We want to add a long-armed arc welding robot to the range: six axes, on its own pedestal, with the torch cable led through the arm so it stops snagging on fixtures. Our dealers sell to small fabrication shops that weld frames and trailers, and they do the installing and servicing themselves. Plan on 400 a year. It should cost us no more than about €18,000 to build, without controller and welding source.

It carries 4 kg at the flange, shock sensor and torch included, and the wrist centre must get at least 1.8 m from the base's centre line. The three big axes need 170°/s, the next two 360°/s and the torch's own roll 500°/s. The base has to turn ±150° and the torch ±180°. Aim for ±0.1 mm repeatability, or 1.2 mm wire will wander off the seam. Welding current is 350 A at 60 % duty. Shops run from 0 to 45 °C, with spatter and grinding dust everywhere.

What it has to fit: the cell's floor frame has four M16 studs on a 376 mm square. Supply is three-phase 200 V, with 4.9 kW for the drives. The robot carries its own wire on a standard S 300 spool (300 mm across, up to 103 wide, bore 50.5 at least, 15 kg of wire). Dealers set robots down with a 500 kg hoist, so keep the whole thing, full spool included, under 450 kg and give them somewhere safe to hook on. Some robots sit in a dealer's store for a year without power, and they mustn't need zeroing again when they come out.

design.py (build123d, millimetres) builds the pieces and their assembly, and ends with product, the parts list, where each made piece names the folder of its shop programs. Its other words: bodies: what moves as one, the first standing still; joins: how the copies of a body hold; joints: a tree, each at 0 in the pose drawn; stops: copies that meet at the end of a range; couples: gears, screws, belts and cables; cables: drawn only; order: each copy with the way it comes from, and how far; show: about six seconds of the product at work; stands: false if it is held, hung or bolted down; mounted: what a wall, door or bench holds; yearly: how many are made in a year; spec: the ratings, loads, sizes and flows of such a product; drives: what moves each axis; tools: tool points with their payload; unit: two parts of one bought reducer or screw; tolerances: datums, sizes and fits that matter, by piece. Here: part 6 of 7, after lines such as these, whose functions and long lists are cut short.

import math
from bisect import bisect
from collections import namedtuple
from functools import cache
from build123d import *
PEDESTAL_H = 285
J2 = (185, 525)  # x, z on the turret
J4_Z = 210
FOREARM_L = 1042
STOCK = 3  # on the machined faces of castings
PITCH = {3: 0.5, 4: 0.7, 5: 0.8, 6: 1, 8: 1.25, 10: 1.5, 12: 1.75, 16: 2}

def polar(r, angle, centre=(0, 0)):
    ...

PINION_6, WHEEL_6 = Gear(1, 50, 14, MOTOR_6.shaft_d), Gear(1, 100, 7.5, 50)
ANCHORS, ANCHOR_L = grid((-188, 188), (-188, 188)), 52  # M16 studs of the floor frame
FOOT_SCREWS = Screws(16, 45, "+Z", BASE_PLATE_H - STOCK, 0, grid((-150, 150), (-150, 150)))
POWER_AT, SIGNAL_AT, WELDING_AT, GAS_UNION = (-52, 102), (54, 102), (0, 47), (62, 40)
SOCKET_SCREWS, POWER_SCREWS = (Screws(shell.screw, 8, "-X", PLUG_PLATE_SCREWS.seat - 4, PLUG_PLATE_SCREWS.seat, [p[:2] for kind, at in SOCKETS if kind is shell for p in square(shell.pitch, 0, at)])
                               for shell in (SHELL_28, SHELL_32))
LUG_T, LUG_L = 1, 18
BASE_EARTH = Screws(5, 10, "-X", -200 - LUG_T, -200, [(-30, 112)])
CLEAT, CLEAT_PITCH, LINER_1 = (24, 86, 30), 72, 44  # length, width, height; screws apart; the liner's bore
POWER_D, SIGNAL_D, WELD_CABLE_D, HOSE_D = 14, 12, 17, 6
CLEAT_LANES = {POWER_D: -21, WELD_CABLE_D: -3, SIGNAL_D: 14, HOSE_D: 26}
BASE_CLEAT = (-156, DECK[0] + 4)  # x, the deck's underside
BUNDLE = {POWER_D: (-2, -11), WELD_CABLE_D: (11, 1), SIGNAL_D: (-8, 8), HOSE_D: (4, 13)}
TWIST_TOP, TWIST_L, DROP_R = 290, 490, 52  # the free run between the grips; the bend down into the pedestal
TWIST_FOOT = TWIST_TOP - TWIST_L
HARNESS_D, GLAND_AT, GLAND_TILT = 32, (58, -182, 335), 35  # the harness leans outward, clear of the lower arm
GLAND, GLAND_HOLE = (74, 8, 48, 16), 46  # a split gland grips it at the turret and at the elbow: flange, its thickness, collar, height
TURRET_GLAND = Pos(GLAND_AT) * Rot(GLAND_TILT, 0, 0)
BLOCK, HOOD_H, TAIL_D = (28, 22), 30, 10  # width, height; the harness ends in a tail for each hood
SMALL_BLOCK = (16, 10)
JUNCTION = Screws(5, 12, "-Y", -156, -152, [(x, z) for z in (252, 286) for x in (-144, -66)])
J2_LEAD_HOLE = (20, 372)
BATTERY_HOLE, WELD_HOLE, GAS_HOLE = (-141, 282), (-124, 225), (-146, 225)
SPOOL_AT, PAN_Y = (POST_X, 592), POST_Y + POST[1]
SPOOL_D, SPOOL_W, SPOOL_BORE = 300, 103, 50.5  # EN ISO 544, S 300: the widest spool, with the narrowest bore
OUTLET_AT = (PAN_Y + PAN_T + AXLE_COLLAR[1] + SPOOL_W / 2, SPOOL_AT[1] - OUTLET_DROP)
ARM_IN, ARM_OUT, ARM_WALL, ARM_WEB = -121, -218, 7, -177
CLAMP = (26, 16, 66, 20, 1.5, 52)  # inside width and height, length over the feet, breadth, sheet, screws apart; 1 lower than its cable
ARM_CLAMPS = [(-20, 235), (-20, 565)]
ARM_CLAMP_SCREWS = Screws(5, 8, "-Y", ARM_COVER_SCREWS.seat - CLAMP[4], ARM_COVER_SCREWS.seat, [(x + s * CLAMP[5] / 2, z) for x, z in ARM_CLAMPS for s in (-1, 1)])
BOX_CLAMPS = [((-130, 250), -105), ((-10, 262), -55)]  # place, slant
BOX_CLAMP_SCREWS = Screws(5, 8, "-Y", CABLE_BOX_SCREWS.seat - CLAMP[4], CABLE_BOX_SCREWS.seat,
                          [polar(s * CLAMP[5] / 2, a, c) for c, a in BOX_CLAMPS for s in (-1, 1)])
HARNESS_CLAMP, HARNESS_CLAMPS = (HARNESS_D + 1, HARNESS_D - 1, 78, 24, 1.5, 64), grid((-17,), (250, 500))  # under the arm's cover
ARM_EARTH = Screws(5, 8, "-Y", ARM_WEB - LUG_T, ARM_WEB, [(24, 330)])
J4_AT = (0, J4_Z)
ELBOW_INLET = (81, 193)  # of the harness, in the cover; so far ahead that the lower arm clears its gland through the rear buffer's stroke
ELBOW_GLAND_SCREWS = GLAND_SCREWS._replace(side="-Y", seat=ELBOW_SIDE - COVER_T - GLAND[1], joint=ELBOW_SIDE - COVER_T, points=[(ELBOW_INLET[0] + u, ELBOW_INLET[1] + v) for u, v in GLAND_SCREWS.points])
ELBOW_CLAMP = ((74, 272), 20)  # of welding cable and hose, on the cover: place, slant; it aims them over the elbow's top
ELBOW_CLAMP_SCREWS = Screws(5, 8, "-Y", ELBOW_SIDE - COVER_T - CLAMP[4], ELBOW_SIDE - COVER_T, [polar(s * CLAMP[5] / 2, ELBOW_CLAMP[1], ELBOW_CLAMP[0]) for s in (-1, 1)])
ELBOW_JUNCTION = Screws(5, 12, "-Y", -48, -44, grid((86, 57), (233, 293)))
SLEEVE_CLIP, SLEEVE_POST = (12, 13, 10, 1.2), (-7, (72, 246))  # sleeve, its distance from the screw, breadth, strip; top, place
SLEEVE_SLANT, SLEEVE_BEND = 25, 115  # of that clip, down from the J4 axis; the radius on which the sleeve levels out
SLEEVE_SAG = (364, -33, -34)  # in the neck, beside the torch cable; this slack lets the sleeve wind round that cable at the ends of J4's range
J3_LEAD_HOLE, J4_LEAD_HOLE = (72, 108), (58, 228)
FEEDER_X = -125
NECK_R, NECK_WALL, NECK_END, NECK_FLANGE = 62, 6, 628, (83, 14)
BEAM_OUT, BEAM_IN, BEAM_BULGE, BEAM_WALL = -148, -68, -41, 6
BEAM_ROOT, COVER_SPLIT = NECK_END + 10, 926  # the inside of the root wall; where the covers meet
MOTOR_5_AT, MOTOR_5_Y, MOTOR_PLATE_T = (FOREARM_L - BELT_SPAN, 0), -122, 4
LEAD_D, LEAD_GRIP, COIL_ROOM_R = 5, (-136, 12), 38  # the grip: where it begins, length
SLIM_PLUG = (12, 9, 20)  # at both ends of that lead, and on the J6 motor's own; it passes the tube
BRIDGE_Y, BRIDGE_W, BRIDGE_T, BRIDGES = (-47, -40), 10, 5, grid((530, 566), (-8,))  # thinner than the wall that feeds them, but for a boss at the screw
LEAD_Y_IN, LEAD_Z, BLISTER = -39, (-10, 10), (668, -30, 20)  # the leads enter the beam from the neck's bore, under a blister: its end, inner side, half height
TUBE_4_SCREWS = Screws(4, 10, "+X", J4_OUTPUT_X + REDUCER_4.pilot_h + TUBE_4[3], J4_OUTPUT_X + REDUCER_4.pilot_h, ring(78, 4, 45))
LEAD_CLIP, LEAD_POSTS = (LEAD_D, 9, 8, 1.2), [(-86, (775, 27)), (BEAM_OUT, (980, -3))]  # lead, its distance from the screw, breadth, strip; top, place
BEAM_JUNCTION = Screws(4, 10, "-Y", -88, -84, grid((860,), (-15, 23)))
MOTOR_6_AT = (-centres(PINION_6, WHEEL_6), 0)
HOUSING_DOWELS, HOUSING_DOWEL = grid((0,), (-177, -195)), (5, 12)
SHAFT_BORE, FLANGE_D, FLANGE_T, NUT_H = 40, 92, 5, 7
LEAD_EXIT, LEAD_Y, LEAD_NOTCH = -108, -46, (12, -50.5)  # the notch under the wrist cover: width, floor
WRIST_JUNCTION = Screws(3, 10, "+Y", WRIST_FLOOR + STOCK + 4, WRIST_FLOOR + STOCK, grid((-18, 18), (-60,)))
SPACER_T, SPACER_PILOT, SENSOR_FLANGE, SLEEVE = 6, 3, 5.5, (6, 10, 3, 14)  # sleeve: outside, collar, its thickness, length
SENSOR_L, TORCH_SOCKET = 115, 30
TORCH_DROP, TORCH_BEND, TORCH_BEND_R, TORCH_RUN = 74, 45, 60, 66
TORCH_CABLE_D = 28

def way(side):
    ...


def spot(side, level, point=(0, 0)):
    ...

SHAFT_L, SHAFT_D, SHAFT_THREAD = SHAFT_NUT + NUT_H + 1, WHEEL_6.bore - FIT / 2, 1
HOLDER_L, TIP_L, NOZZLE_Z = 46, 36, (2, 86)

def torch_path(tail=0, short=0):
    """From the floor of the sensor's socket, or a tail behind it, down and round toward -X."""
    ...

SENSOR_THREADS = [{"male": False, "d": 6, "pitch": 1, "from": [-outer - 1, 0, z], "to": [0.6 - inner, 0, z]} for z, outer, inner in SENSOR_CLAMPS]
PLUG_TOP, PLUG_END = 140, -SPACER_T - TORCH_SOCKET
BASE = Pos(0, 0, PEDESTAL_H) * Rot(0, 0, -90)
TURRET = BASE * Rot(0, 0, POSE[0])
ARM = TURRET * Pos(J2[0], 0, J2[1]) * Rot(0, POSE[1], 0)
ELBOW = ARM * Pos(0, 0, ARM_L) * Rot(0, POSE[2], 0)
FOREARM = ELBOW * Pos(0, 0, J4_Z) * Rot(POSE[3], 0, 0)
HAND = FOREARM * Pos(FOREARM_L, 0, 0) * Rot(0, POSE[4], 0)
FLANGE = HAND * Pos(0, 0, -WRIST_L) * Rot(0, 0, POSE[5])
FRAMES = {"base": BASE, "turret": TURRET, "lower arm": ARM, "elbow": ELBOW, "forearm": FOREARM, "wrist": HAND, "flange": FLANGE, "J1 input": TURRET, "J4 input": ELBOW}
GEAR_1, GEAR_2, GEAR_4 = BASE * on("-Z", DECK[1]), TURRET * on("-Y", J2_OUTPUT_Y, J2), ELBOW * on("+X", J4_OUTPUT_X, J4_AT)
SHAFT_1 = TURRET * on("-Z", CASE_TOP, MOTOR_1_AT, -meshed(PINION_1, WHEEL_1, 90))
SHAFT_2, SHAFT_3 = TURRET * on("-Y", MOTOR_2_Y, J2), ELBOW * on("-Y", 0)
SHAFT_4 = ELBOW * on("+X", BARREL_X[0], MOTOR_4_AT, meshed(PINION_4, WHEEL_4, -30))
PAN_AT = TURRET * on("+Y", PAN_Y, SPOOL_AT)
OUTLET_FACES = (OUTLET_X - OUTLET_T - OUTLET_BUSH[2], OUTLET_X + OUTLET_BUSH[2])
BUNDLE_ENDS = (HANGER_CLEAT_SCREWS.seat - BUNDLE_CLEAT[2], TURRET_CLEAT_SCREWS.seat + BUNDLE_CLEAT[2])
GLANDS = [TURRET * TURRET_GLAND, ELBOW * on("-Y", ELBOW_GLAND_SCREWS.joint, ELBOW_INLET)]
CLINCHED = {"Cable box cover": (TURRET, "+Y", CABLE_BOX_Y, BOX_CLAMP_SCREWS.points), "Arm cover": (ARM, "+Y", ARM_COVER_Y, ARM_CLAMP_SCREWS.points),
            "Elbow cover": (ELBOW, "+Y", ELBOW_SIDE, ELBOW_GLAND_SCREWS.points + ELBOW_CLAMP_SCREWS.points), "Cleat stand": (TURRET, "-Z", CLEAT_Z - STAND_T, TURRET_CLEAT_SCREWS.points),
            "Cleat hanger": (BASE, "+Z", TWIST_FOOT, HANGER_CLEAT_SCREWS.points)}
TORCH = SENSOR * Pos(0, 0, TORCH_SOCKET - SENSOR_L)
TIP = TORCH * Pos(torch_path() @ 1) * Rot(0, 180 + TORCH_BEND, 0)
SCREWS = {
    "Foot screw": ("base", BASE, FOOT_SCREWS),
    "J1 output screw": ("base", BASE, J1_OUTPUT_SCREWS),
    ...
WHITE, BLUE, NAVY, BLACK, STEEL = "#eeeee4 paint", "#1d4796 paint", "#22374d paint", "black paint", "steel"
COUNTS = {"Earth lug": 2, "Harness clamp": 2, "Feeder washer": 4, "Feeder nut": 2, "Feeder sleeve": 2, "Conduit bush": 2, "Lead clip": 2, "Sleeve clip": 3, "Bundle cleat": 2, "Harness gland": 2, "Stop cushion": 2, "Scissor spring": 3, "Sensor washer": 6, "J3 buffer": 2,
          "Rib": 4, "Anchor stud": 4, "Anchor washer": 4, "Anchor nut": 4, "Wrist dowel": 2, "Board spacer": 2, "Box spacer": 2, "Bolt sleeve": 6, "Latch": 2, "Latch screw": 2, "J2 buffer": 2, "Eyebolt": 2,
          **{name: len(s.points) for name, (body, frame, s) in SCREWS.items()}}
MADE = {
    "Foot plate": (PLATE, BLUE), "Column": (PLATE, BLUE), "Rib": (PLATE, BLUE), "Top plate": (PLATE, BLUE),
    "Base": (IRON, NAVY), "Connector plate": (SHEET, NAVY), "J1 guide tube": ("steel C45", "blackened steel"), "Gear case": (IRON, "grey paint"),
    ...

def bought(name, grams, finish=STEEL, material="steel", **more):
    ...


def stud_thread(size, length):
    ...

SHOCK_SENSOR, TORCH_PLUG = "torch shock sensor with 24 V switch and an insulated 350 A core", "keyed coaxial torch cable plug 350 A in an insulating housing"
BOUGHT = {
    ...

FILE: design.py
    "Turret junction": bought("keyed power connector block 250 V, 8 poles of 46 A and 16 of 23 A, with latched side-entry hood", 170, "#d9772a plastic", "PA6"),
    "Turret signal junction": bought("keyed and screened signal connector block, 50 poles, 50 V 5 A, with latched side-entry hood", 130, "white plastic", "PA6"),
    "Elbow power junction": bought("keyed power connector block 250 V, 16 poles of 23 A, with latched side-entry hood", 110, "#d9772a plastic", "PA6"),
    "Elbow signal junction": bought("keyed and screened signal connector block, 36 poles, 50 V 5 A, with latched side-entry hood", 95, "white plastic", "PA6"),
    **{name: bought("keyed in-line connector block 250 V 5 A, 4 power poles and 8 screened signal poles, with two latched plugs {}x{}".format(*SLIM_PLUG), 14, "white plastic", "PA6") for name in ("Forearm junction", "Wrist junction")},
    "Welding socket": bought("keyed welding current panel socket 350 A", 140, "#202226 plastic", "brass"),
    **{name: bought(kind, 26, "nickel", "brass", threads=[{"male": True, "d": 12, "pitch": 1, "from": [0, 0, 0], "to": [0, 0, -20]}])
       for name, kind in (("Gas union", "bulkhead push-in union M12x1 for 6 mm hose"), ("Conduit union", "bulkhead quick coupling M12x1 for a wire conduit"))},
    **{name: bought("thin nut M12x1", 4, "nickel", "brass", threads=[{"male": False, "d": 12, "pitch": 1, "from": [0, 0, 0], "to": [0, 0, 4]}]) for name in ("Gas union nut", "Conduit union nut")},
    "Anchor stud": bought("threaded rod M16x52", 80, "zinc steel", threads=[{"male": True, "d": 16, "pitch": PITCH[16], "from": [0, 0, 0], "to": [0, 0, ANCHOR_L]}]),
    "Battery pack": bought("lithium thionyl chloride primary battery pack 3.6 V 2 Ah, encoder backup, with protection diode", 24, "#5a3d8a plastic", "PVC"),
    "Spool": bought("wire spool S 300 with 15 kg of 1.2 mm welding wire", 700, "#26282c plastic", "PS"),
    "Wire coil": bought("wire spool S 300 with 15 kg of 1.2 mm welding wire", 15000, "copper"),
    "Latch": bought("toggle latch clip", 22, "zinc steel"),
    "Wire feeder": bought("four-roll wire feeder 42 V 80 W with gas valve", 3900, BLACK, "aluminium"),
    "Shock sensor": bought(SHOCK_SENSOR, 830, "#1c1c1f plastic", "aluminium", threads=SENSOR_THREADS),
    "Sensor liner": bought(SHOCK_SENSOR, 30, "#5a3a22 plastic", "PPS-GF40"), "Sensor core": bought(SHOCK_SENSOR, 90, "brass", "brass"),
    "Torch cable plug": bought(TORCH_PLUG, 210, "#202226 plastic", "PA6-GF30"), "Torch cable pin": bought(TORCH_PLUG, 170, "brass", "brass"),
    "Contact tip": bought("contact tip M6 for 1.2 mm wire", 14, "copper", "copper", threads=stud_thread(6, 8)),
    **{name: {"bought": f"{s.kind} M{s.size}x{s.length}", "finish": "blackened steel"} for name, (body, frame, s) in SCREWS.items()},
}


def copies(names):
    """All copies of the pieces named, with commas between; a name with its number is that copy."""
    return [copy for name in names.split(", ") for copy in ([name] if name.rpartition("-")[2].isdigit() else [f"{name}-{k + 1}" for k in range(COUNTS.get(name, 1))])]


def place(frame, *point):
    return [round(v, 3) for v in (frame * Pos(*point)).position]


def along(frame, *vector):
    return [round(v, 6) for v in ((frame * Pos(*vector)).position - frame.position).normalized()]


NUT_SHEETS = [sheet for sheet, (*_, points) in CLINCHED.items() for p in points]
BOX_NUTS, ARM_NUTS, ELBOW_NUTS, STAND_NUTS, HANGER_NUTS = (", ".join(f"Clinch nut-{k}" for k, mine in enumerate(NUT_SHEETS, 1) if mine == sheet) for sheet in CLINCHED)
BODIES = {
    "base": "Foot plate, Column, Rib, Top plate, Foot dowel, Diamond pin, Anchor stud, Anchor washer, Anchor nut, Base, Connector plate, Power socket, Socket, Welding socket, Gas union, Gas union nut, J1 guide tube, J1 reducer output, "
            "J1 tube O-ring, J1 output O-ring, J1 tube bush, Earth lug-1, Stop plate, Stop cushion, Cleat, Cleat hanger, Bundle cleat-1, " + HANGER_NUTS,
    "turret": "Turret, J1 reducer case, Gear case, Cleat stand, Bundle cleat-2, J1 O-ring, J1 seal, J1 motor, Turret lid, Cable box cover, Turret junction, Turret signal junction, Lifting bracket, Eyebolt, Nut-1, J2 buffer, Cable clamp-1, Cable clamp-2, "
              "J2 lead grommet, Welding cable grommet, Post spacer, Battery box, Box spacer, Battery pack, Board spacer, Battery board, Spool post, Spool pan, Spool axle, Spool cap, Spool cover, Latch, Latch screw, J2 reducer case, J2 O-ring, J2 motor, "
              "J1 motor O-ring, J2 motor O-ring, Gas hose grommet, Battery lead grommet, Harness gland-1, Brake washer, Brake spring, Conduit bracket, Conduit bush, Conduit union, Conduit union nut, " + f"{BOX_NUTS}, {STAND_NUTS}",
    "lower arm": "Lower arm, Arm cover, Cable clamp-3, Cable clamp-4, J2 reducer output, J3 reducer output, J2 output O-ring, J3 output O-ring, Harness clamp, Earth lug-2, " + ARM_NUTS,
    "elbow": "Elbow housing, J3 lead grommet, J4 lead grommet, J3 reducer case, J3 O-ring, J3 motor, Elbow cover, Harness gland-2, Cable clamp-5, Sleeve clip-1, Elbow power junction, Elbow signal junction, J3 buffer, Feeder bracket, Feeder plate, Wire feeder, Feeder sleeve, Feeder washer, Feeder nut, "
             "J4 reducer case, J4 O-ring, J4 seal, J4 motor, J3 motor O-ring, J4 motor O-ring, " + ELBOW_NUTS,
    "forearm": "Neck, J4 reducer output, J4 guide tube, J4 tube bush, Neck cover, Beam, Beam dowel, Sleeve clip-2, Sleeve clip-3, Lead clip, Forearm junction, Forearm cover, Motor cover, Access plate, End cap, Motor plate, J5 motor, Toothed belt, J5 reducer case, J4 tube O-ring, J5 lead grommet, Beam grommet",
    "wrist": "Wrist arm, J6 housing, Wrist dowel, J5 reducer output, Wrist cover, Motor hood, J6 lead grommet, Gear cover, J6 motor, J6 bearing outer, Bearing retainer, J6 seal, J5 guide tube, Lead grip, Wrist junction, Wrist grommet",
    "flange": "Flange shaft, J6 bearing inner, Key, J6 wheel, J6 scissor wheel, Scissor spring, Scissor collar, Lock nut, Dowel, Insulating spacer, Shock sensor, Sensor liner, Sensor core, Bolt sleeve, Sensor washer, "
              "Torch cable plug, Torch cable pin, Torch neck, Neck sleeve, Neck jacket, Neck collar, Tip holder, Contact tip, Nozzle insulator, Nozzle",
    "J1 input": "J1 reducer input, J1 wheel", "J1 rotor": "J1 rotor, J1 pinion, J1 pinion washer", "J2 rotor": "J2 rotor, J2 input gear", "J3 rotor": "J3 rotor, J3 input gear",
    "J4 input": "J4 reducer input, J4 wheel", "J4 rotor": "J4 rotor, J4 pinion, J4 pinion washer", "J5 input": "J5 wave generator, Wrist pulley", "J5 rotor": "J5 rotor, Motor pulley",
    "J6 rotor": "J6 rotor, J6 pinion, J6 pinion washer", "spool": "Spool, Wire coil",
}
LINKS = list(BODIES)[:7]
X, Y, Z = (1, 0, 0), (0, 1, 0), (0, 0, 1)


def hinge(name, parent, child, frame, axis, **more):
    return {"name": name, "type": "hinge", "on": parent, "moves": child, "at": place(frame, 0, 0, 0), "axis": along(frame, *axis), **more}


def put(names, frame=None, side="+Z", travel=60, **more):
    return {"put": [names] if names[0] == "@" else copies(names), **({"from": along(frame, *way(side)), "travel": travel} if frame else {}), **more}


def tighten(*names):
    return [put(name, SCREWS[name][1], SCREWS[name][2].side, SCREWS[name][2].length + 2) for name in names]


def sideways(name, frame, side, lift, points, centre=(0, 0), reach=120):
    """Copies that come in from the side, toward centre, and then go down in their places."""
    outward = [along(frame, *spot(side, 0, (u - centre[0], v - centre[1]))) for u, v in points]
    return [put(f"{name}-{k + 1}", path=[[lift * v for v in along(frame, *way(side))], [reach * v for v in out]]) for k, out in enumerate(outward)]


def tighten_from_side(name, centre=(0, 0)):
    body, frame, s = SCREWS[name]
    return sideways(name, frame, s.side, s.length + 2, s.points, centre)


def moves(frame, *vectors):
    return [[math.hypot(*v) * part for part in along(frame, *v)] for v in vectors]


def group(name, *steps):
    return {"group": name, "steps": list(steps)}


def motor_with_pinion(axis, shaft):
    return group(f"J{axis} motor", put(f"J{axis} motor, J{axis} rotor"), put(f"J{axis} pinion", shaft, travel=30), put(f"J{axis} pinion washer", shaft, travel=10), *tighten(f"J{axis} pinion screw with thread lock"))


def motor_with_input_gear(axis, shaft):
    return group(f"J{axis} motor", put(f"J{axis} motor, J{axis} rotor"), put(f"J{axis} input gear", shaft, travel=45), put(f"J{axis} input screw with thread lock", shaft, travel=115))


def reducer_with_wheel(axis, frame):
    return group(f"J{axis} reducer", put(f"J{axis} reducer case, J{axis} reducer output, J{axis} reducer input"), put(f"J{axis} wheel", frame, "-Z", 30), *tighten(f"J{axis} wheel screw"))


def tube_with_ring(axis):
    return group(f"J{axis} tube", put(f"J{axis} guide tube"), put(f"J{axis} tube O-ring", in_place="opened"))


# Cables are laid, and the gears greased, before the covers go on.
ORDER = [
    put("Foot plate"), put("Column", BASE), *(put(f"Rib-{k + 1}", BASE * Rot(0, 0, 90 * k), "+Y") for k in range(4)), put("Top plate", BASE), put("Foot dowel, Diamond pin", BASE, travel=25),
    reducer_with_wheel(1, GEAR_1), motor_with_pinion(1, SHAFT_1),
    group("J1 drive", put("Gear case"), put("J1 seal", TURRET, "-Z", 80), put("J1 O-ring", TURRET, "-Z", 10), put("@J1 reducer", TURRET, "-Z"), *tighten("J1 case screw", "J1 grease plug")),
    group("turret", put("Turret"), put("@J1 drive", TURRET, "-Z", 230), *tighten("Gear case screw")),
    # The base is screwed to the turret while that lies upside down, and the cables are drawn through J1 and cleated; then both are turned over and set on the pedestal, hanger and loop first.
    tube_with_ring(1), group("foot", put("Base"), put("J1 output O-ring", BASE, travel=10)), group("hanger", put("Cleat hanger"), put(HANGER_NUTS, BASE, travel=5)),
    group("base", put("@turret"), put("@foot", BASE, "-Z", 120), *tighten("J1 output screw"), put("@J1 tube", BASE, "-Z", 170), put("@hanger", BASE, "-Z"), *tighten("J1 tube screw"),
          put("J1 tube bush", BASE, travel=200), put("Bundle cleat-1", BASE, "-Z", 10), *tighten("Hanger cleat screw"), put("Cleat", path=moves(BASE, (0, 0, -8), (14, 0, 0), (0, 0, -60))), *tighten("Base cleat screw"), put("J1 drain plug", BASE, "+Y", 75)),
    put("@base", BASE, travel=PEDESTAL_H), *sideways("Foot screw", BASE, "+Z", FOOT_SCREWS.length + STOCK + 2, FOOT_SCREWS.points),
    put("J1 motor O-ring", TURRET, travel=10), put("@J1 motor", path=moves(TURRET, (0, 0, 56), (-6, 0, 0), (0, 0, 210))), *tighten("J1 motor screw"),
    group("stand", put("Cleat stand"), put(STAND_NUTS, TURRET, "-Z", 5)), put("@stand", TURRET, travel=220), *tighten("Stand screw"), put("Bundle cleat-2", TURRET, travel=110), *tighten("Turret cleat screw"),
    group("stop", put("Stop plate"), put("Stop cushion-1", BASE, "+Y", 5), put("Stop cushion-2", BASE, "-Y", 5)), put("@stop", BASE, "-X", 140), *tighten("Stop plate screw"),
    put("Anchor stud", BASE, "-Z"), *sideways("Anchor washer", BASE, "+Z", 40, ANCHORS), *sideways("Anchor nut", BASE, "+Z", 40, ANCHORS),
    group("connectors", put("Connector plate"), put("Power socket, Socket, Welding socket, Gas union", BASE, "-X"), put("Gas union nut", BASE, "+X", 25), *tighten("Socket screw", "Power socket screw")),
    put("Earth lug-1", BASE, "-X", 160), *tighten("Base earth screw"), put("@connectors", BASE, "-X"), *tighten("Connector plate screw"),
    put("Turret junction, Turret signal junction", TURRET, "-Y", 80), *tighten("Turret junction screw"), put("Harness gland-1", GLANDS[0], travel=14), *tighten("Turret gland screw"),
    group("box cover", put("Cable box cover"), put(BOX_NUTS, TURRET, "+Y", 5)), put("@box cover", TURRET, "-Y"), *tighten("Cable box screw"), put("Cable clamp-1, Cable clamp-2", TURRET, "-Y"), *tighten("Box clamp screw"),
    put("Turret lid", path=moves(TURRET, (0, 0, 30), (-280, 0, 0))), *tighten("Front lid screw", "Rear lid screw"),
    put("Battery lead grommet", TURRET, "-X", 6), put("Battery pack", TURRET, "-X"), *tighten("Battery screw"), put("Board spacer", TURRET, "-X"), put("Battery board", TURRET, "-X"), *tighten("Board screw"), put("Box spacer", TURRET, "-X"), put("Battery box", TURRET, "-X"), *tighten("Battery box screw"),
    put("J2 lead grommet", TURRET, "+Y", 6), put("Welding cable grommet, Gas hose grommet", TURRET, "-X", 6),
    put("J2 buffer-1", TURRET, travel=20), put("J2 buffer-2", TURRET, "+X", 20), put("Lifting bracket", TURRET), *tighten("Lifting bracket screw with thread lock"), put("Eyebolt", TURRET, travel=25), put("Nut-1", TURRET, "-Z", 20),
    put("J2 O-ring", TURRET, "-Y", 10), put("J2 reducer case, J2 reducer output", TURRET, "-Y", 100), *tighten("J2 case screw", "J2 grease plug", "Barrel plug"),
    motor_with_input_gear(2, SHAFT_2), put("J2 motor O-ring", TURRET, "+Y", 10), put("@J2 motor", TURRET, "+Y", 160), *tighten("J2 motor screw"),
    group("lower arm", put("Lower arm"), put("J2 output O-ring, J3 output O-ring", ARM, "+Y", 10)), put("@lower arm", ARM, "-Y", 80), *tighten("J2 output screw", "Hub grease plug", "Head grease plug"),
    reducer_with_wheel(4, GEAR_4), motor_with_pinion(4, SHAFT_4), tube_with_ring(4), motor_with_input_gear(3, SHAFT_3),
    group("elbow cover", put("Elbow cover"), put(ELBOW_NUTS, ELBOW, "+Y", 5)),
    group("elbow", put("Elbow housing"), put("J3 O-ring", ELBOW, "-Y", 10), put("J3 reducer case, J3 reducer output", ELBOW, "-Y", 80), *tighten("J3 case screw"),
          put("J4 seal", ELBOW, "+X", 80), put("J4 O-ring", ELBOW, "+X", 10), put("@J4 reducer", ELBOW, "+X"), *tighten("J4 case screw", "J3 grease plug", "J4 grease plug", "J4 vent plug"),
          put("@J4 tube", ELBOW, "+X", 100), *tighten("J4 tube screw"), put("J4 tube bush", ELBOW, "-X", 120), put("J3 lead grommet, J4 lead grommet", ELBOW, "+Y", 6),
          put("J4 motor O-ring", ELBOW, "-X", 10), put("@J4 motor", ELBOW, "-X", 150), put("J4 motor screw", ELBOW, "-X", 150),
          put("J3 motor O-ring", ELBOW, "+Y", 10), put("@J3 motor", ELBOW, "+Y", 170), *tighten("J3 motor screw"),
          put("Sleeve clip-1", path=moves(ELBOW, (0, -4, 0), (0, 0, 26), (0, -116, 0))), *tighten("Post clip screw"), put("Elbow power junction, Elbow signal junction", ELBOW, "-Y", 80), *tighten("Elbow junction screw"),
          put("@elbow cover", ELBOW, "-Y", 20), *tighten("Elbow cover screw", "Elbow edge screw"), put("Harness gland-2, Cable clamp-5", ELBOW, "-Y", 20), *tighten("Elbow gland screw", "Elbow clamp screw"),
          put("J3 buffer-1", ELBOW, "-Z", 12), put("J3 buffer-2", ELBOW, "-X", 12)),
    put("@elbow", ARM, "+Y", 80), *tighten("J3 output screw"), put("Harness clamp, Earth lug-2", ARM, "-Y"), *tighten("Harness clamp screw", "Arm earth screw"),
    group("arm cover", put("Arm cover"), put(ARM_NUTS, ARM, "+Y", 5)), put("@arm cover", ARM, "-Y"), *tighten("Arm cover screw"), put("Cable clamp-3, Cable clamp-4", ARM, "-Y"), *tighten("Arm clamp screw"),
    # The J5 and J6 leads are threaded into the beam before it is screwed on.
    group("beam", put("Beam"), put("Beam dowel", FOREARM, "-X", 12), put("J5 lead grommet, Beam grommet", FOREARM, "-X", 18)),
    put("Neck", FOREARM, "+X"), *tighten_from_side("J4 output screw"), put("@beam", FOREARM, "+X"), *tighten_from_side("Beam screw"),
    put("Sleeve clip-2, Sleeve clip-3", FOREARM, "-Y", 30), *tighten("Bridge clip screw"), put("Neck cover", FOREARM, "-Y"), *tighten("Neck cover screw"),
    group("J5 reducer", put("J5 reducer case, J5 reducer output, J5 wave generator"), put("Wrist pulley", FOREARM, "-Y", 25), *tighten("Wrist pulley screw")),
    group("J5 motor", put("J5 motor, J5 rotor"), put("Motor plate", FOREARM, "-Y", 30), *tighten("J5 motor screw"), put("Motor pulley", FOREARM, "-Y", 25), *tighten("Motor pulley screw")),
    put("Forearm junction", FOREARM, "-Y", 80), *tighten("Forearm junction screw"), put("Lead clip-1", FOREARM, "-Y", 80), *tighten("Rear lead clip screw"),
    put("@J5 reducer", FOREARM, "-Y", 100), *tighten("J5 case screw"), put("@J5 motor", FOREARM, "-Y", 110), *tighten("Motor plate screw"),
    put("Toothed belt", in_place="wound"),  # laid on while the motor is slid toward the wrist, before its plate is screwed tight
    group("gear cover", put("Gear cover"), put("J6 seal", HAND, "-Z", 10)),
    group("flange", put("Flange shaft"), put("Dowel", FLANGE, "-Z", 10), put("@gear cover", HAND), put("Key", FLANGE, "+X", 10), put("J6 wheel", HAND, travel=40),
          put("Scissor spring", HAND, travel=10), put("J6 scissor wheel", HAND, travel=40), put("Scissor collar", HAND, travel=30)),
    # The scissor wheel meets the braked pinion first; the flange is turned a degree and a half against the springs, and pushed home.
    group("J6", put("J6 housing"), put("Wrist dowel", HAND, "-Y", 10), put("J6 motor, J6 rotor", HAND), *tighten("J6 motor screw"), put("J6 pinion", HAND, "-Z", 30), put("J6 pinion washer", HAND, "-Z", 20), *tighten("J6 pinion screw with thread lock"),
          put("J6 bearing outer, J6 bearing inner", HAND, travel=12), put("Bearing retainer", HAND, travel=10), *tighten("Retainer screw"), put("@flange", HAND, "-Z"), *tighten("Gear cover screw"), put("Lock nut", HAND, travel=12),
          put("Motor hood", HAND, travel=110), *tighten("Hood screw", "Tower screw"), put("J6 lead grommet", HAND, "-Y", 6)),
    put("Wrist arm", HAND, "+Y", 30), *tighten("J5 output screw"), put("J5 guide tube", HAND, "-Y", 110), put("Wrist junction", HAND, "+Y", 15), *tighten("Wrist junction screw"),
    put("@J6", HAND, "+Y", 60), *tighten("Housing screw"),
    # The J6 lead is a made-up cable. One plug goes straight through the tube, and is plugged opposite the motor's own lead, which is laid into its notch.
    # Then the wrist is shut, the lead is gripped, coiled and clipped, and only then is the belt room shut.
    put("Wrist grommet", HAND, "+Y", 14), put("Wrist cover", path=moves(HAND, (0, 4, 0), (110, 0, 0))), *tighten("Wrist cover screw"), put("Lead grip", HAND, "-Y", 30),
    put("Lead clip-2", FOREARM, "-Y", 20), *tighten("Front lead clip screw"),
    put("Forearm cover", FOREARM, "-Y"), put("Motor cover, Access plate", FOREARM, "-Y"), *tighten("Forearm cover screw", "Access plate screw"), put("End cap", FOREARM, "-Y"), *tighten("End cap screw", "Cap clip screw"),
    put("Insulating spacer", FLANGE, "-Z", 20), put("Shock sensor, Sensor liner, Sensor core", FLANGE, "-Z", 30), put("Bolt sleeve", FLANGE, "-Z", 40), put("Sensor washer", FLANGE, "-Z", 40), *tighten("Sensor screw"),
    put("Torch cable plug, Torch cable pin", FLANGE, travel=120), *tighten("Plug clamp screw"),
    # Conductor and jacket come straight from the saw. After their seams are made they are slid together with the sleeve between them, and then bent as one.
    group("jacket", put("Neck jacket"), put("Neck collar", TORCH)),
    group("torch", put("Torch neck"), put("Tip holder", TIP, travel=20), put("Neck sleeve", along="Torch neck-1"), put("@jacket", along="Neck sleeve-1"),
          put("Contact tip", TIP, travel=12), put("Nozzle insulator", TIP, travel=100), put("Nozzle", TIP, travel=90)),
    put("@torch", FLANGE, "-Z", 60), *tighten("Neck clamp screw"),
    put("Feeder bracket", ELBOW, "-X"), *tighten("Feeder bracket screw with thread lock"), put("Feeder plate", ELBOW), put("Wire feeder", ELBOW),
    put("Feeder sleeve", ELBOW, travel=15), put("Feeder washer-3, Feeder washer-4", ELBOW, travel=10), *tighten("Feeder bolt"), put("Feeder washer-1, Feeder washer-2", ELBOW, "-Z", 20), put("Feeder nut", ELBOW, "-Z", 20),
    put("Spool post", TURRET, "+Y"), *tighten("Post screw with thread lock"), put("Post spacer", TURRET), put("Spool pan", PAN_AT, travel=10), put("Spool axle", PAN_AT),
    put("Conduit bracket", TURRET, "-X"), *tighten("Axle screw"), put("Conduit bush-1", TURRET, "-X", 10), put("Conduit bush-2", TURRET, "+X", 10), put("Conduit union", TURRET, "-X", 30), put("Conduit union nut", TURRET, "+X", 18),
    put("Spool, Wire coil", PAN_AT, travel=140), put("Brake washer", PAN_AT, travel=30), put("Brake spring", PAN_AT, travel=30), put("Spool cap", PAN_AT), *tighten("Spool cap screw"), put("Spool cover", PAN_AT, travel=140),
    put("Latch-1", PAN_AT, "+X", 10), put("Latch-2", PAN_AT, "-X", 10), put("Latch screw-1", PAN_AT, "+X", 8), put("Latch screw-2", PAN_AT, "-X", 8),
]


def cable(d, finish, *runs):
    """Each run is a body and points in its frame; a fourth item says where the cable heads there, else it flows through."""
    spots = [(body, Vector(place(FRAMES[body], *p[:3])), p[3:]) for body, *points in runs for p in points]
    through = []
    for k, (body, at, given) in enumerate(spots):
        if given:
            heading = Vector(along(FRAMES[body], *(way(given[0]) if isinstance(given[0], str) else given[0])))
        else:
            back, ahead = at - spots[k - 1][1], spots[k + 1][1] - at
            heading = (back / back.length ** 2 + ahead / ahead.length ** 2).normalized()
        through.append([body, [round(v, 1) for v in at], [round(v, 3) for v in heading]])
    return {"d": d, "finish": finish, "through": through}


def beside(run, offset):
    return (run[0], *((*(a + b for a, b in zip(p, offset)), *p[3:]) for p in run[1:]))


def bowed(start, heading, toward, r, angle):
    """A cable's points on an arc, 45 degrees apart at most."""
    heading, toward, steps = Vector(heading), Vector(toward).normalized(), math.ceil(angle / 45)
    turns = [polar(1, angle * k / steps) for k in range(steps + 1)]
    return [(*(Vector(start) + heading * (r * sin) + toward * (r - r * cos)), tuple(heading * cos + toward * sin)) for cos, sin in turns]


def swerved(start, end):
    """A cable's points after start, on two equal arcs that shift it sideways to end; it heads along X at both."""
    run = Vector(end[:3]) - Vector(start[:3])
    return [(*(Vector(start[:3]) + run / 2), tuple(run * (2 * run.X / run.length ** 2) - Vector(X))), (*end[:3], "+X")]


def through_j1(d, socket, arch, *lead_in):
    """From a socket at the rear of the base through the cleat under the deck, round a loop in the pedestal, and straight up the J1 axis through both bundle cleats.

    arch: the heading, radius and angle on which it leaves the upper one.
    """
    lane, half, (heading, r, angle) = CLEAT_LANES[d], CLEAT[0] / 2, arch
    grip = Vector(BASE_CLEAT[0] + half, lane, BASE_CLEAT[1] - CLEAT[2] / 2)
    drop = Vector(grip.X + DROP_R, lane, BUNDLE_ENDS[0])
    loop = spot("Z", BUNDLE_ENDS[0], BUNDLE[d]) - drop
    return (("base", (SOCKET_END, *socket, "+X"), *lead_in, (grip.X - 2 * half, grip.Y, grip.Z, "+X"), *bowed(grip, X, way("-Z"), DROP_R, 90),
             *bowed(drop, way("-Z"), loop, loop.length / 2, 180), (*BUNDLE[d], TWIST_FOOT, "+Z")),
            ("turret", (*BUNDLE[d], TWIST_TOP, "+Z"), *bowed(spot("Z", BUNDLE_ENDS[1], BUNDLE[d]), Z, polar(1, heading), r, angle)))


def clamped(point, slant, offset, face):
    return (*spot("Y", face, polar(offset, slant, point)), tuple(spot("Y", 0, polar(1, slant + 90))))


def in_gland(level, across=0):
    return (*(TURRET_GLAND * Pos(across, 0, level)).position, (0, *polar(1, 90 + GLAND_TILT)))


def clipped(size, face, point, reach, heading):
    """Where a lead lies in its P-clip."""
    return (point[0] + reach[0] * size[1], face - size[0] / 2 - size[3] - 0.2, point[1] + reach[1] * size[1], heading)


RUBBER, HOSE, EARTH = "black rubber", "#d98a86 plastic", "#7fae2e plastic"
SOCKET_END = SOCKET_SCREWS.joint + 20
# Leads leave the blocks at the back, and the harness's tails the hoods at the side.
TURRET_BACK, ELBOW_BACK, (POWER_Z, SIGNAL_Z) = JUNCTION.joint, ELBOW_JUNCTION.joint, (z for x, z in JUNCTION.points[::2])
TURRET_HOOD, ELBOW_HOOD = (level - BLOCK[1] - HOOD_H / 2 for level in (TURRET_BACK, ELBOW_BACK))
# The signal cores of J1 to J4 join their motors' leads at the first point of these runs.
J1_RUN = ("turret", (-58, -70, 255, (0.2, 1, 0)), (-88, 0, 241), (-100, 27, 246), (-61, 84, 273, "+X"))
J2_RUN = ("turret", (-14, -70, 298, (1, 1, 0.9)), (22, -1, 346), (23, 81, 374), *((J2_LEAD_HOLE[0], y, J2_LEAD_HOLE[1], "+Y") for y in (128, 148)), (70, 204, 369), (161, 153, 385), (J2[0], 113, 446, "+Z"))
J3_RUN = ("elbow", (92, -6, 266, "+Y"), (106, 28, 199), (107, 7, 169), (99, -3, 148), *((J3_LEAD_HOLE[0], y, J3_LEAD_HOLE[1], "+Y") for y in (33, 48)), (69, 70, 102), (22, 90, 72, "-X"))
J4_RUN = ("elbow", *((J4_LEAD_HOLE[0], y, J4_LEAD_HOLE[1], "+Y") for y in (46, 60)), (58, 97, 191, "-Z"))
SLEEVE_WAY = spot("Y", 0, polar(1, -SLEEVE_SLANT))
POST_CLIP, BRIDGE_CLIPS = Vector(clipped(SLEEVE_CLIP, *SLEEVE_POST, polar(1, -90 - SLEEVE_SLANT), None)[:3]), [clipped(SLEEVE_CLIP, BRIDGE_Y[0], p, (0, 1), "+X") for p in BRIDGES]
LEAD_CLIPS = [clipped(LEAD_CLIP, *post, (0, s), "+X") for post, s in zip(LEAD_POSTS, (1, -1))]
SLEEVE_START, SLEEVE_FREE = ((*(POST_CLIP + SLEEVE_WAY * by), tuple(SLEEVE_WAY)) for by in (-6, SLEEVE_CLIP[2] / 2))
SLEEVE_LEVEL = Vector(SLEEVE_FREE[:3]) + spot("Y", 0, polar(SLEEVE_BEND, -90, polar(SLEEVE_BEND, 90 - SLEEVE_SLANT)))
SLEEVE_MOUTH = (TUBE_4_SCREWS.seat, SLEEVE_LEVEL.Y, SLEEVE_LEVEL.Z - J4_Z, "+X")
SLEEVE_END = (BRIDGE_CLIPS[1][0] + 6, *BRIDGE_CLIPS[1][1:])
PLUG_REACH = SMALL_BLOCK[0] / 2 - 1 + SLIM_PLUG[2]
BEAM_PLUGS = [(BEAM_JUNCTION.points[0][0] + s * PLUG_REACH, BEAM_JUNCTION.joint - SMALL_BLOCK[1] / 2, 4, "+X") for s in (-1, 1)]
WRIST_PLUGS = [(0, LEAD_Y, WRIST_JUNCTION.points[0][1] + s * PLUG_REACH, "-Z") for s in (1, -1)]
COIL_Y, COIL_R, COIL_STEP = BEAM_OUT - 3.5, 34, 1.5  # the step is a quarter turn's
COIL = [(*spot("Y", COIL_Y, polar(COIL_R - COIL_STEP * k, 90 * (k - 1), (FOREARM_L, 0))), tuple(spot("Y", 0, polar(1, 90 * k)))) for k in range(7)]
COIL_HOOK = [(-22, -157, 0, "-Z"), (13, -159, -29, "+X"), (28, -159, -14, "+Z"), (14, -159, 0, "-X"), (0, -144, 0, "+Y")]  # from its inner end, over its turns, into the tube
BOX_LANE, ARM_LANE, ELBOW_LANE = (screws.joint - CLAMP[1] / 2 for screws in (BOX_CLAMP_SCREWS, ARM_CLAMP_SCREWS, ELBOW_CLAMP_SCREWS))
HARNESS_LANE = ARM_WEB - HARNESS_CLAMP[1] / 2
# From its gland to its first clamp the harness loops round the J2 axis, 520 long where the arm draws the two 460 apart.
HARNESS_ROOT = ("turret", in_gland(-14), in_gland(GLAND[3]), (135, -271, 447), (172, -268, 523))
HARNESS_BEND = (37, -211, 115)
SHOULDER_LOOP = ("turret", (72, -256, 340), (162, -298, 385), (221, -306, 470))
# Strapped to the harness, welding cable and hose cross the lower arm's plane ahead of the inlet, where the arm never comes, and go on to their clamp on the elbow.
# From there they arch over the elbow's top and come down to the feeder inboard of the arm, which sweeps the cover's rear edge.
ELBOW_LOOP = ("elbow", (26, -304, 82), (108, -257, 145))
TORCH_LANE = 3  # it leaves the other side of the J4 tube to the sleeve
ARCH = ("forearm", (240, TORCH_LANE, 0, "+X"), (560, 0, -4, "+X"), (677, 0, 14), (770, 0, 50), (866, 0, 82), (950, 0, 74))
NECK_BEND = Pos(0, 0, TORCH_SOCKET - SENSOR_L - SPACER_T) * torch_path().edges().filter_by(GeomType.CIRCLE)[0]
LINER_END = NECK_BEND @ 1 + (NECK_BEND % 1) * (TORCH_RUN + HOLDER_L - 8.5)

# Supply. The controller stands in a cabinet of its own, behind its main breaker; its cables plug into the sockets at the rear of the base.
#   Three-phase 200 V, 4.9 kW in all, from six servo amplifiers through the power socket. Rated and peak currents:
#     J1 9 and 28 A, J2 12 and 37 A, on the 46 A pins (the seventh is earth) and 2.5 mm2; on the 23 A pins J3 6 and 18 A on 1.5 mm2, J4 and J5 1.2 and 3.5 A, J6 0.9 and 2.6 A, on 0.3 mm2.
#   Power and signals keep to blocks of their own, and each lead ends in a plug for either. The elbow's power block takes 12 phases and earth; its signal block 35 poles:
#     8 for brakes, 8 for encoder pairs, 8 for their 5 V, battery and returns, 5 for screens, 2 each for sensor, feeder motor and gas valve. The signal socket, with common returns, takes 33.
#   Earth: from the power socket to a screw of its own, on bare metal, on the base and on the lower arm; turret, elbow, forearm and wrist through the earth core of the motor that each carries.
#   24 V, 3.5 A from the cabinet's fused brake unit, one output for each of the six brakes, through the signal socket.
#   5 V, 1.2 A for the six encoders, each with a twisted pair to its amplifier, through the signal socket.
#   3.6 V, 0.12 mA from the battery pack through the battery board's diode and resistor: it keeps the encoders' count for nearly two years without supply.
#   24 V, 10 mA through the shock sensor's normally closed switch to a safety input; 42 V, 3 A to the feeder's motor and 24 V to its gas valve; all through the signal socket.
#   Welding current, 350 A at 60 %, from the welding source through its own socket to the feeder and the torch cable; it returns through the work.
#     Wire, coupling, feeder and conductor are live; plastic spool, bushes, feeder plate and sleeves, the plug's housing, the sensor's liner and the neck's sleeve keep them off the frame.
#   The stop buttons, on the cabinet and the pendant, open two contactors ahead of the amplifiers and drop the brakes.
# Through J1, power, signal and welding cable (70 mm2) are torsion-rated robot cables with PUR jackets, and the gas hose is PU: all four for +-360 degrees a metre.
# Between the bundle cleats they lie greased and untied, parallel at J1's zero. Each is clamped there with 3 of slack, and drawn straight
# The sensor's lead ends at the torch cable's plug, which carries it on
CABLES = [
    # power and signal: sockets to the blocks in the turret
    cable(POWER_D, RUBBER, *through_j1(POWER_D, POWER_AT, (203, 43, 140), (-201, -24, 44)), ("turret", (-114, -66, 294), (-124, -92, 278), (-122, TURRET_BACK, POWER_Z, "-Y"))),
    cable(SIGNAL_D, RUBBER, *through_j1(SIGNAL_D, SIGNAL_AT, (168, 37, 90), (-217, 22, 51)), ("turret", (-94, 2, 330), (-119, -45, 314), (-119, -117, 294), (-118, TURRET_BACK, SIGNAL_Z, "-Y"))),
    # J1 and J2 motors, with brakes and encoders; each lead forks to both blocks
    cable(10, RUBBER, ("turret", (-100, TURRET_BACK, POWER_Z, "+Y"), (-64, -89, 253)), J1_RUN), cable(5, RUBBER, ("turret", (-100, TURRET_BACK, SIGNAL_Z, "+Y")), J1_RUN),
    cable(12, RUBBER, ("turret", (-84, TURRET_BACK, POWER_Z, "+Y"), (-46, -95, 274)), J2_RUN), cable(5, RUBBER, ("turret", (-84, TURRET_BACK, SIGNAL_Z, "+Y")), J2_RUN),
    # encoder battery: pack to board, board to the signal block
    cable(3, "#b02020 plastic", ("turret", (-238, -160, 289, "-Z"), (-240, -163, 270, "-Z"))),
    cable(4, RUBBER, ("turret", (-241, -141, 256, "-X"), (-256, -141, 269, "+Z"), *((x, *BATTERY_HOLE, "+X") for x in (-241, -214)), (-159, -118, 284), (-130, TURRET_BACK, SIGNAL_Z, "-Y"))),
    # arm harness in its sleeve: round J2, in clamps under the arm cover, and round J3 (560 long where it needs 460); behind each gland it forks to the two hoods
    cable(HARNESS_D, "#26282b plastic", HARNESS_ROOT,
          ("lower arm", HARNESS_BEND, *((x, HARNESS_LANE, z, "+Z") for x, z in HARNESS_CLAMPS), (-19, -206, 609), (-17, -239, 699)),
          ("elbow", (22, -267, 85), (63, -214, 168), *((ELBOW_INLET[0], y, ELBOW_INLET[1], "+Y") for y in (ELBOW_GLAND_SCREWS.joint - GLAND[3], ELBOW_GLAND_SCREWS.joint - 1)))),
    cable(TAIL_D, RUBBER, ("turret", (-75, TURRET_HOOD, POWER_Z, "+X"), (23, -162, 263), (45, -159, 280), in_gland(-14, 7))),
    cable(TAIL_D, RUBBER, ("turret", (-75, TURRET_HOOD, SIGNAL_Z, "+X"), (18, -161, 281), (35, -161, 292), in_gland(-14, -7))),
    *(cable(TAIL_D, RUBBER, ("elbow", (ELBOW_INLET[0] + across, ELBOW_GLAND_SCREWS.joint - 1, ELBOW_INLET[1], "+Y"), (x, ELBOW_HOOD, z - 5, "+Z"), (x, ELBOW_HOOD, z + 9, "+Z")))
      for across, (x, z) in zip((7.5, -7.5), ELBOW_JUNCTION.points[::2])),
    # J3 and J4 motors, feeder
    cable(10, RUBBER, ("elbow", (93, ELBOW_BACK, 266, "+Y")), J3_RUN), cable(3, RUBBER, ("elbow", (54, ELBOW_BACK, 280, "+Y"), (80, -23, 285), (88, -19, 274)), J3_RUN),

    cable(7, RUBBER, ("elbow", (84, ELBOW_BACK, 249, "+Y"), (75, 9, 233)), J4_RUN), cable(3, RUBBER, ("elbow", (48, ELBOW_BACK, 262, "+Y"), (48, -4, 247), (53, 16, 236)), J4_RUN),
    cable(6, RUBBER, ("elbow", (50, ELBOW_BACK, 254, "+Y"), (41, -16, 212), (28, -20, 204), (10, -22, 203, "-X"), (-45, -23, 203, "-X"))),
    # J5 and J6 motors: through J4 and along the neck's duct in one sleeve, then each through its grommet into the beam
    # The leads are rated for +-360 degrees a metre; the sleeve is 473 long between its clips, where J4 needs 465.
    cable(6, RUBBER, ("elbow", (94, ELBOW_BACK, 279, "+Y"), (67, 9, 294), (41, 10, 280), (36, -6, 256), SLEEVE_START)),
    cable(LEAD_D, RUBBER, ("elbow", (79, ELBOW_BACK, 271, "+Y"), (71, 1, 287), (48, 12, 278), (38, -1, 254), SLEEVE_START)),
    cable(LEAD_D, RUBBER, ("elbow", (68, ELBOW_BACK, 276, "+Y"), (55, 2, 295), (37, 13, 285), (32, 6, 256), SLEEVE_START)),
    cable(SLEEVE_CLIP[0], "#26282b plastic", ("elbow", SLEEVE_START, SLEEVE_FREE, (*SLEEVE_LEVEL, "+X")), ("forearm", SLEEVE_MOUTH, *swerved(SLEEVE_MOUTH, SLEEVE_SAG), *swerved(SLEEVE_SAG, BRIDGE_CLIPS[0]), SLEEVE_END)),
    cable(6, RUBBER, ("forearm", SLEEVE_END, *((x, LEAD_Y_IN, LEAD_Z[0], "+X") for x in (NECK_END - 6, BEAM_ROOT + 1)), (658, -58, -10, "-Y"), (648, -112, -31), (667, -119, -61), (MOTOR_5_AT[0], -90, -37, "+Z"))),
    cable(LEAD_D, RUBBER, ("forearm", SLEEVE_END, *((x, LEAD_Y_IN, LEAD_Z[1], "+X") for x in (NECK_END - 6, BEAM_ROOT + 1)), (655, -55, 10, "-Y"), (652, -84, 22), (664, -98, 44), (704, -101, 57), (741, -94, 46), LEAD_CLIPS[0], BEAM_PLUGS[0])),
    # J6 lead: a turn and a half of coil take J5's three quarters of a turn; then it goes through the tube in the hollow J5 gear, to the motor's own lead
    cable(LEAD_D, RUBBER, ("forearm", BEAM_PLUGS[1], (940, -128, -3), LEAD_CLIPS[1], *COIL, *((FOREARM_L + x, *rest) for x, *rest in COIL_HOOK)),
          ("wrist", (0, LEAD_Y - 15, 0, "+Y"), (0, LEAD_Y, -15, "-Z"), WRIST_PLUGS[0])),
    cable(LEAD_D, RUBBER, ("wrist", WRIST_PLUGS[1], (-21, LEAD_Y, LEAD_EXIT, "-X"), (-59, LEAD_Y, LEAD_EXIT, "-X"), *((MOTOR_6_AT[0], y, LEAD_EXIT, "+Y") for y in (-30, -24)))),
    # welding current and shielding gas: through J1, then in clamps along the outside to the feeder
    cable(WELD_CABLE_D, RUBBER, *through_j1(WELD_CABLE_D, WELDING_AT, (225, 57, 170)),
          ("turret", (-115, -97, 259), (-146, -106, 244), *((x, *WELD_HOLE, "-X") for x in (-214, -236)), (-290, -178, 228, (0, -1, 0.15)), (-238, -231, 252, (1, 0, 0.3)), *(clamped(*c, -3, BOX_LANE) for c in BOX_CLAMPS)), SHOULDER_LOOP,
          ("lower arm", (18, -287, 15), *((x - 3, ARM_LANE, z, "+Z") for x, z in ARM_CLAMPS), (-26, -268, 692)), ELBOW_LOOP,
          ("elbow", (129, -169, 179), clamped(*ELBOW_CLAMP, 3, ELBOW_LANE), (60, -122, 336), (-10, -89, 395), (-89, -88, 366), (-110, -95, 267, "-Z"), (-110, -78, 227), (-110, -38, J4_Z, "+Y"))),
    cable(HOSE_D, HOSE, *through_j1(HOSE_D, GAS_UNION, (150, 30, 100)),
          ("turret", (-73, 32, 320), (-126, -23, 287), (-158, -100, 257), *((x, *GAS_HOLE, "-X") for x in (-214, -234)), (-266, -184, 214), (-224, -225, 225), *(clamped(*c, 9, BOX_LANE) for c in BOX_CLAMPS)), beside(SHOULDER_LOOP, (11, -5, -10)),
          ("lower arm", (34, -293, 24), *((x + 9, ARM_LANE, z, "+Z") for x, z in ARM_CLAMPS), (-12, -268, 688)), beside(ELBOW_LOOP, (8, 2, -12)),
          ("elbow", (122, -168, 166), clamped(*ELBOW_CLAMP, -9, ELBOW_LANE), (48, -121, 331), (-10, -89, 382), (-79, -88, 358), (-97, -91, 267, "-Z"), (-97, -38, 214, "+Y"))),
    # coaxial torch cable, with the shock sensor's lead along it; its steel liner leads the wire on to the contact tip
    cable(TORCH_CABLE_D, "#1b1c20 plastic", ("elbow", (FEEDER_X + 112, *J4_AT, "+X"), (110, TORCH_LANE, J4_Z, "+X")), ARCH, ("flange", (0, 0, PLUG_TOP, "-Z"))),
    cable(4, HOSE, ("elbow", (57, ELBOW_BACK, 251, "+Y"), (56, -13, 250), (65, 0, 234), (84, 0, 227), (108, TORCH_LANE, 228, "+X")), beside(ARCH, (0, 0, 19)), ("flange", (16, 12, PLUG_TOP - 12, "-Z"))),
    cable(4, STEEL, ("flange", (0, 0, PLUG_TOP, "-Z"), *((*(NECK_BEND @ t), tuple(NECK_BEND % t)) for t in (0, 1)), (*LINER_END, tuple(NECK_BEND % 1)))),
    # welding wire, from the coil into its conduit, and the conduit to the feeder
    cable(1.2, "copper", ("turret", (SPOOL_AT[0], OUTLET_AT[0], SPOOL_AT[1] - SPOOL_D / 2 + 5.4, "-X"), (OUTLET_FACES[0] + 20, *OUTLET_AT, "-X"))),
    # The conduit is 2.2 m long: the arm draws its ends 1.5 m apart at most, and it needs a wide bend at each. A guard sleeve keeps it from kinking at the feeder.
    cable(9, "#1f4f96 plastic", ("turret", (OUTLET_FACES[0] - 16, *OUTLET_AT, "-X"), (-720, 290, 380), (-1240, 200, 430), (-1370, 80, 820)), ("elbow", (FEEDER_X - 254, *J4_AT, "+X"), (FEEDER_X - 104, *J4_AT, "+X"))),
    cable(20, RUBBER, ("elbow", (FEEDER_X - 254, *J4_AT, "+X"), (FEEDER_X - 104, *J4_AT, "+X"))),
    # earth: to the base, and in the harness's sleeve to the lower arm
    cable(4, EARTH, ("base", (SOCKET_END, POWER_AT[0] + 14, POWER_AT[1] + 6, "+X"), (-226, -14, 70, "+X"), (BASE_EARTH.joint - 2.6, BASE_EARTH.points[0][0], BASE_EARTH.points[0][1] - LUG_L, "+Z"))),
    cable(4, EARTH, HARNESS_ROOT, ("lower arm", HARNESS_BEND, (HARNESS_CLAMPS[0][0], HARNESS_LANE, HARNESS_CLAMPS[0][1], "+Z"), (ARM_EARTH.points[0][0], ARM_WEB - 2.6, ARM_EARTH.points[0][1] - LUG_L, "+Z"))),
]


def dowel_holes(y):
    return [{"at": [x, y, z], "d": HOUSING_DOWEL[0], "size": "H7", "position": 0.02} for x, z in HOUSING_DOWELS]


PLANNED = {"Flange shaft": {"threads": [{"male": True, "d": WHEEL_6.bore, "pitch": SHAFT_THREAD, "from": [0, 0, SHAFT_L], "to": [0, 0, SHAFT_L - NUT_H - 2]}]},
           "Lock nut": {"threads": [{"male": False, "d": WHEEL_6.bore, "pitch": SHAFT_THREAD, "from": [0, 0, 0], "to": [0, 0, NUT_H]}]},
           "Torch neck": {"set": True}, "Neck jacket": {"set": True}}

# rated and peak torque at the joint: the motor's, times the ratio, less losses, within the reducer's rating
TORQUES = ((460, 1380), (975, 2650), (412, 1030), (26, 78), (26, 56), (12, 36))

product = {
    "name": "Six-axis arc welding robot",
    "yearly": 400,
    "pieces": {**{name: {"folder": name.lower().replace(" ", "_"), "material": material, "finish": finish, **PLANNED.get(name, {})} for name, (material, finish) in MADE.items()}, **BOUGHT},
    "bodies": {body: copies(", ".join([names, *(name for name in SCREWS if SCREWS[name][0] == body)])) for body, names in BODIES.items()},
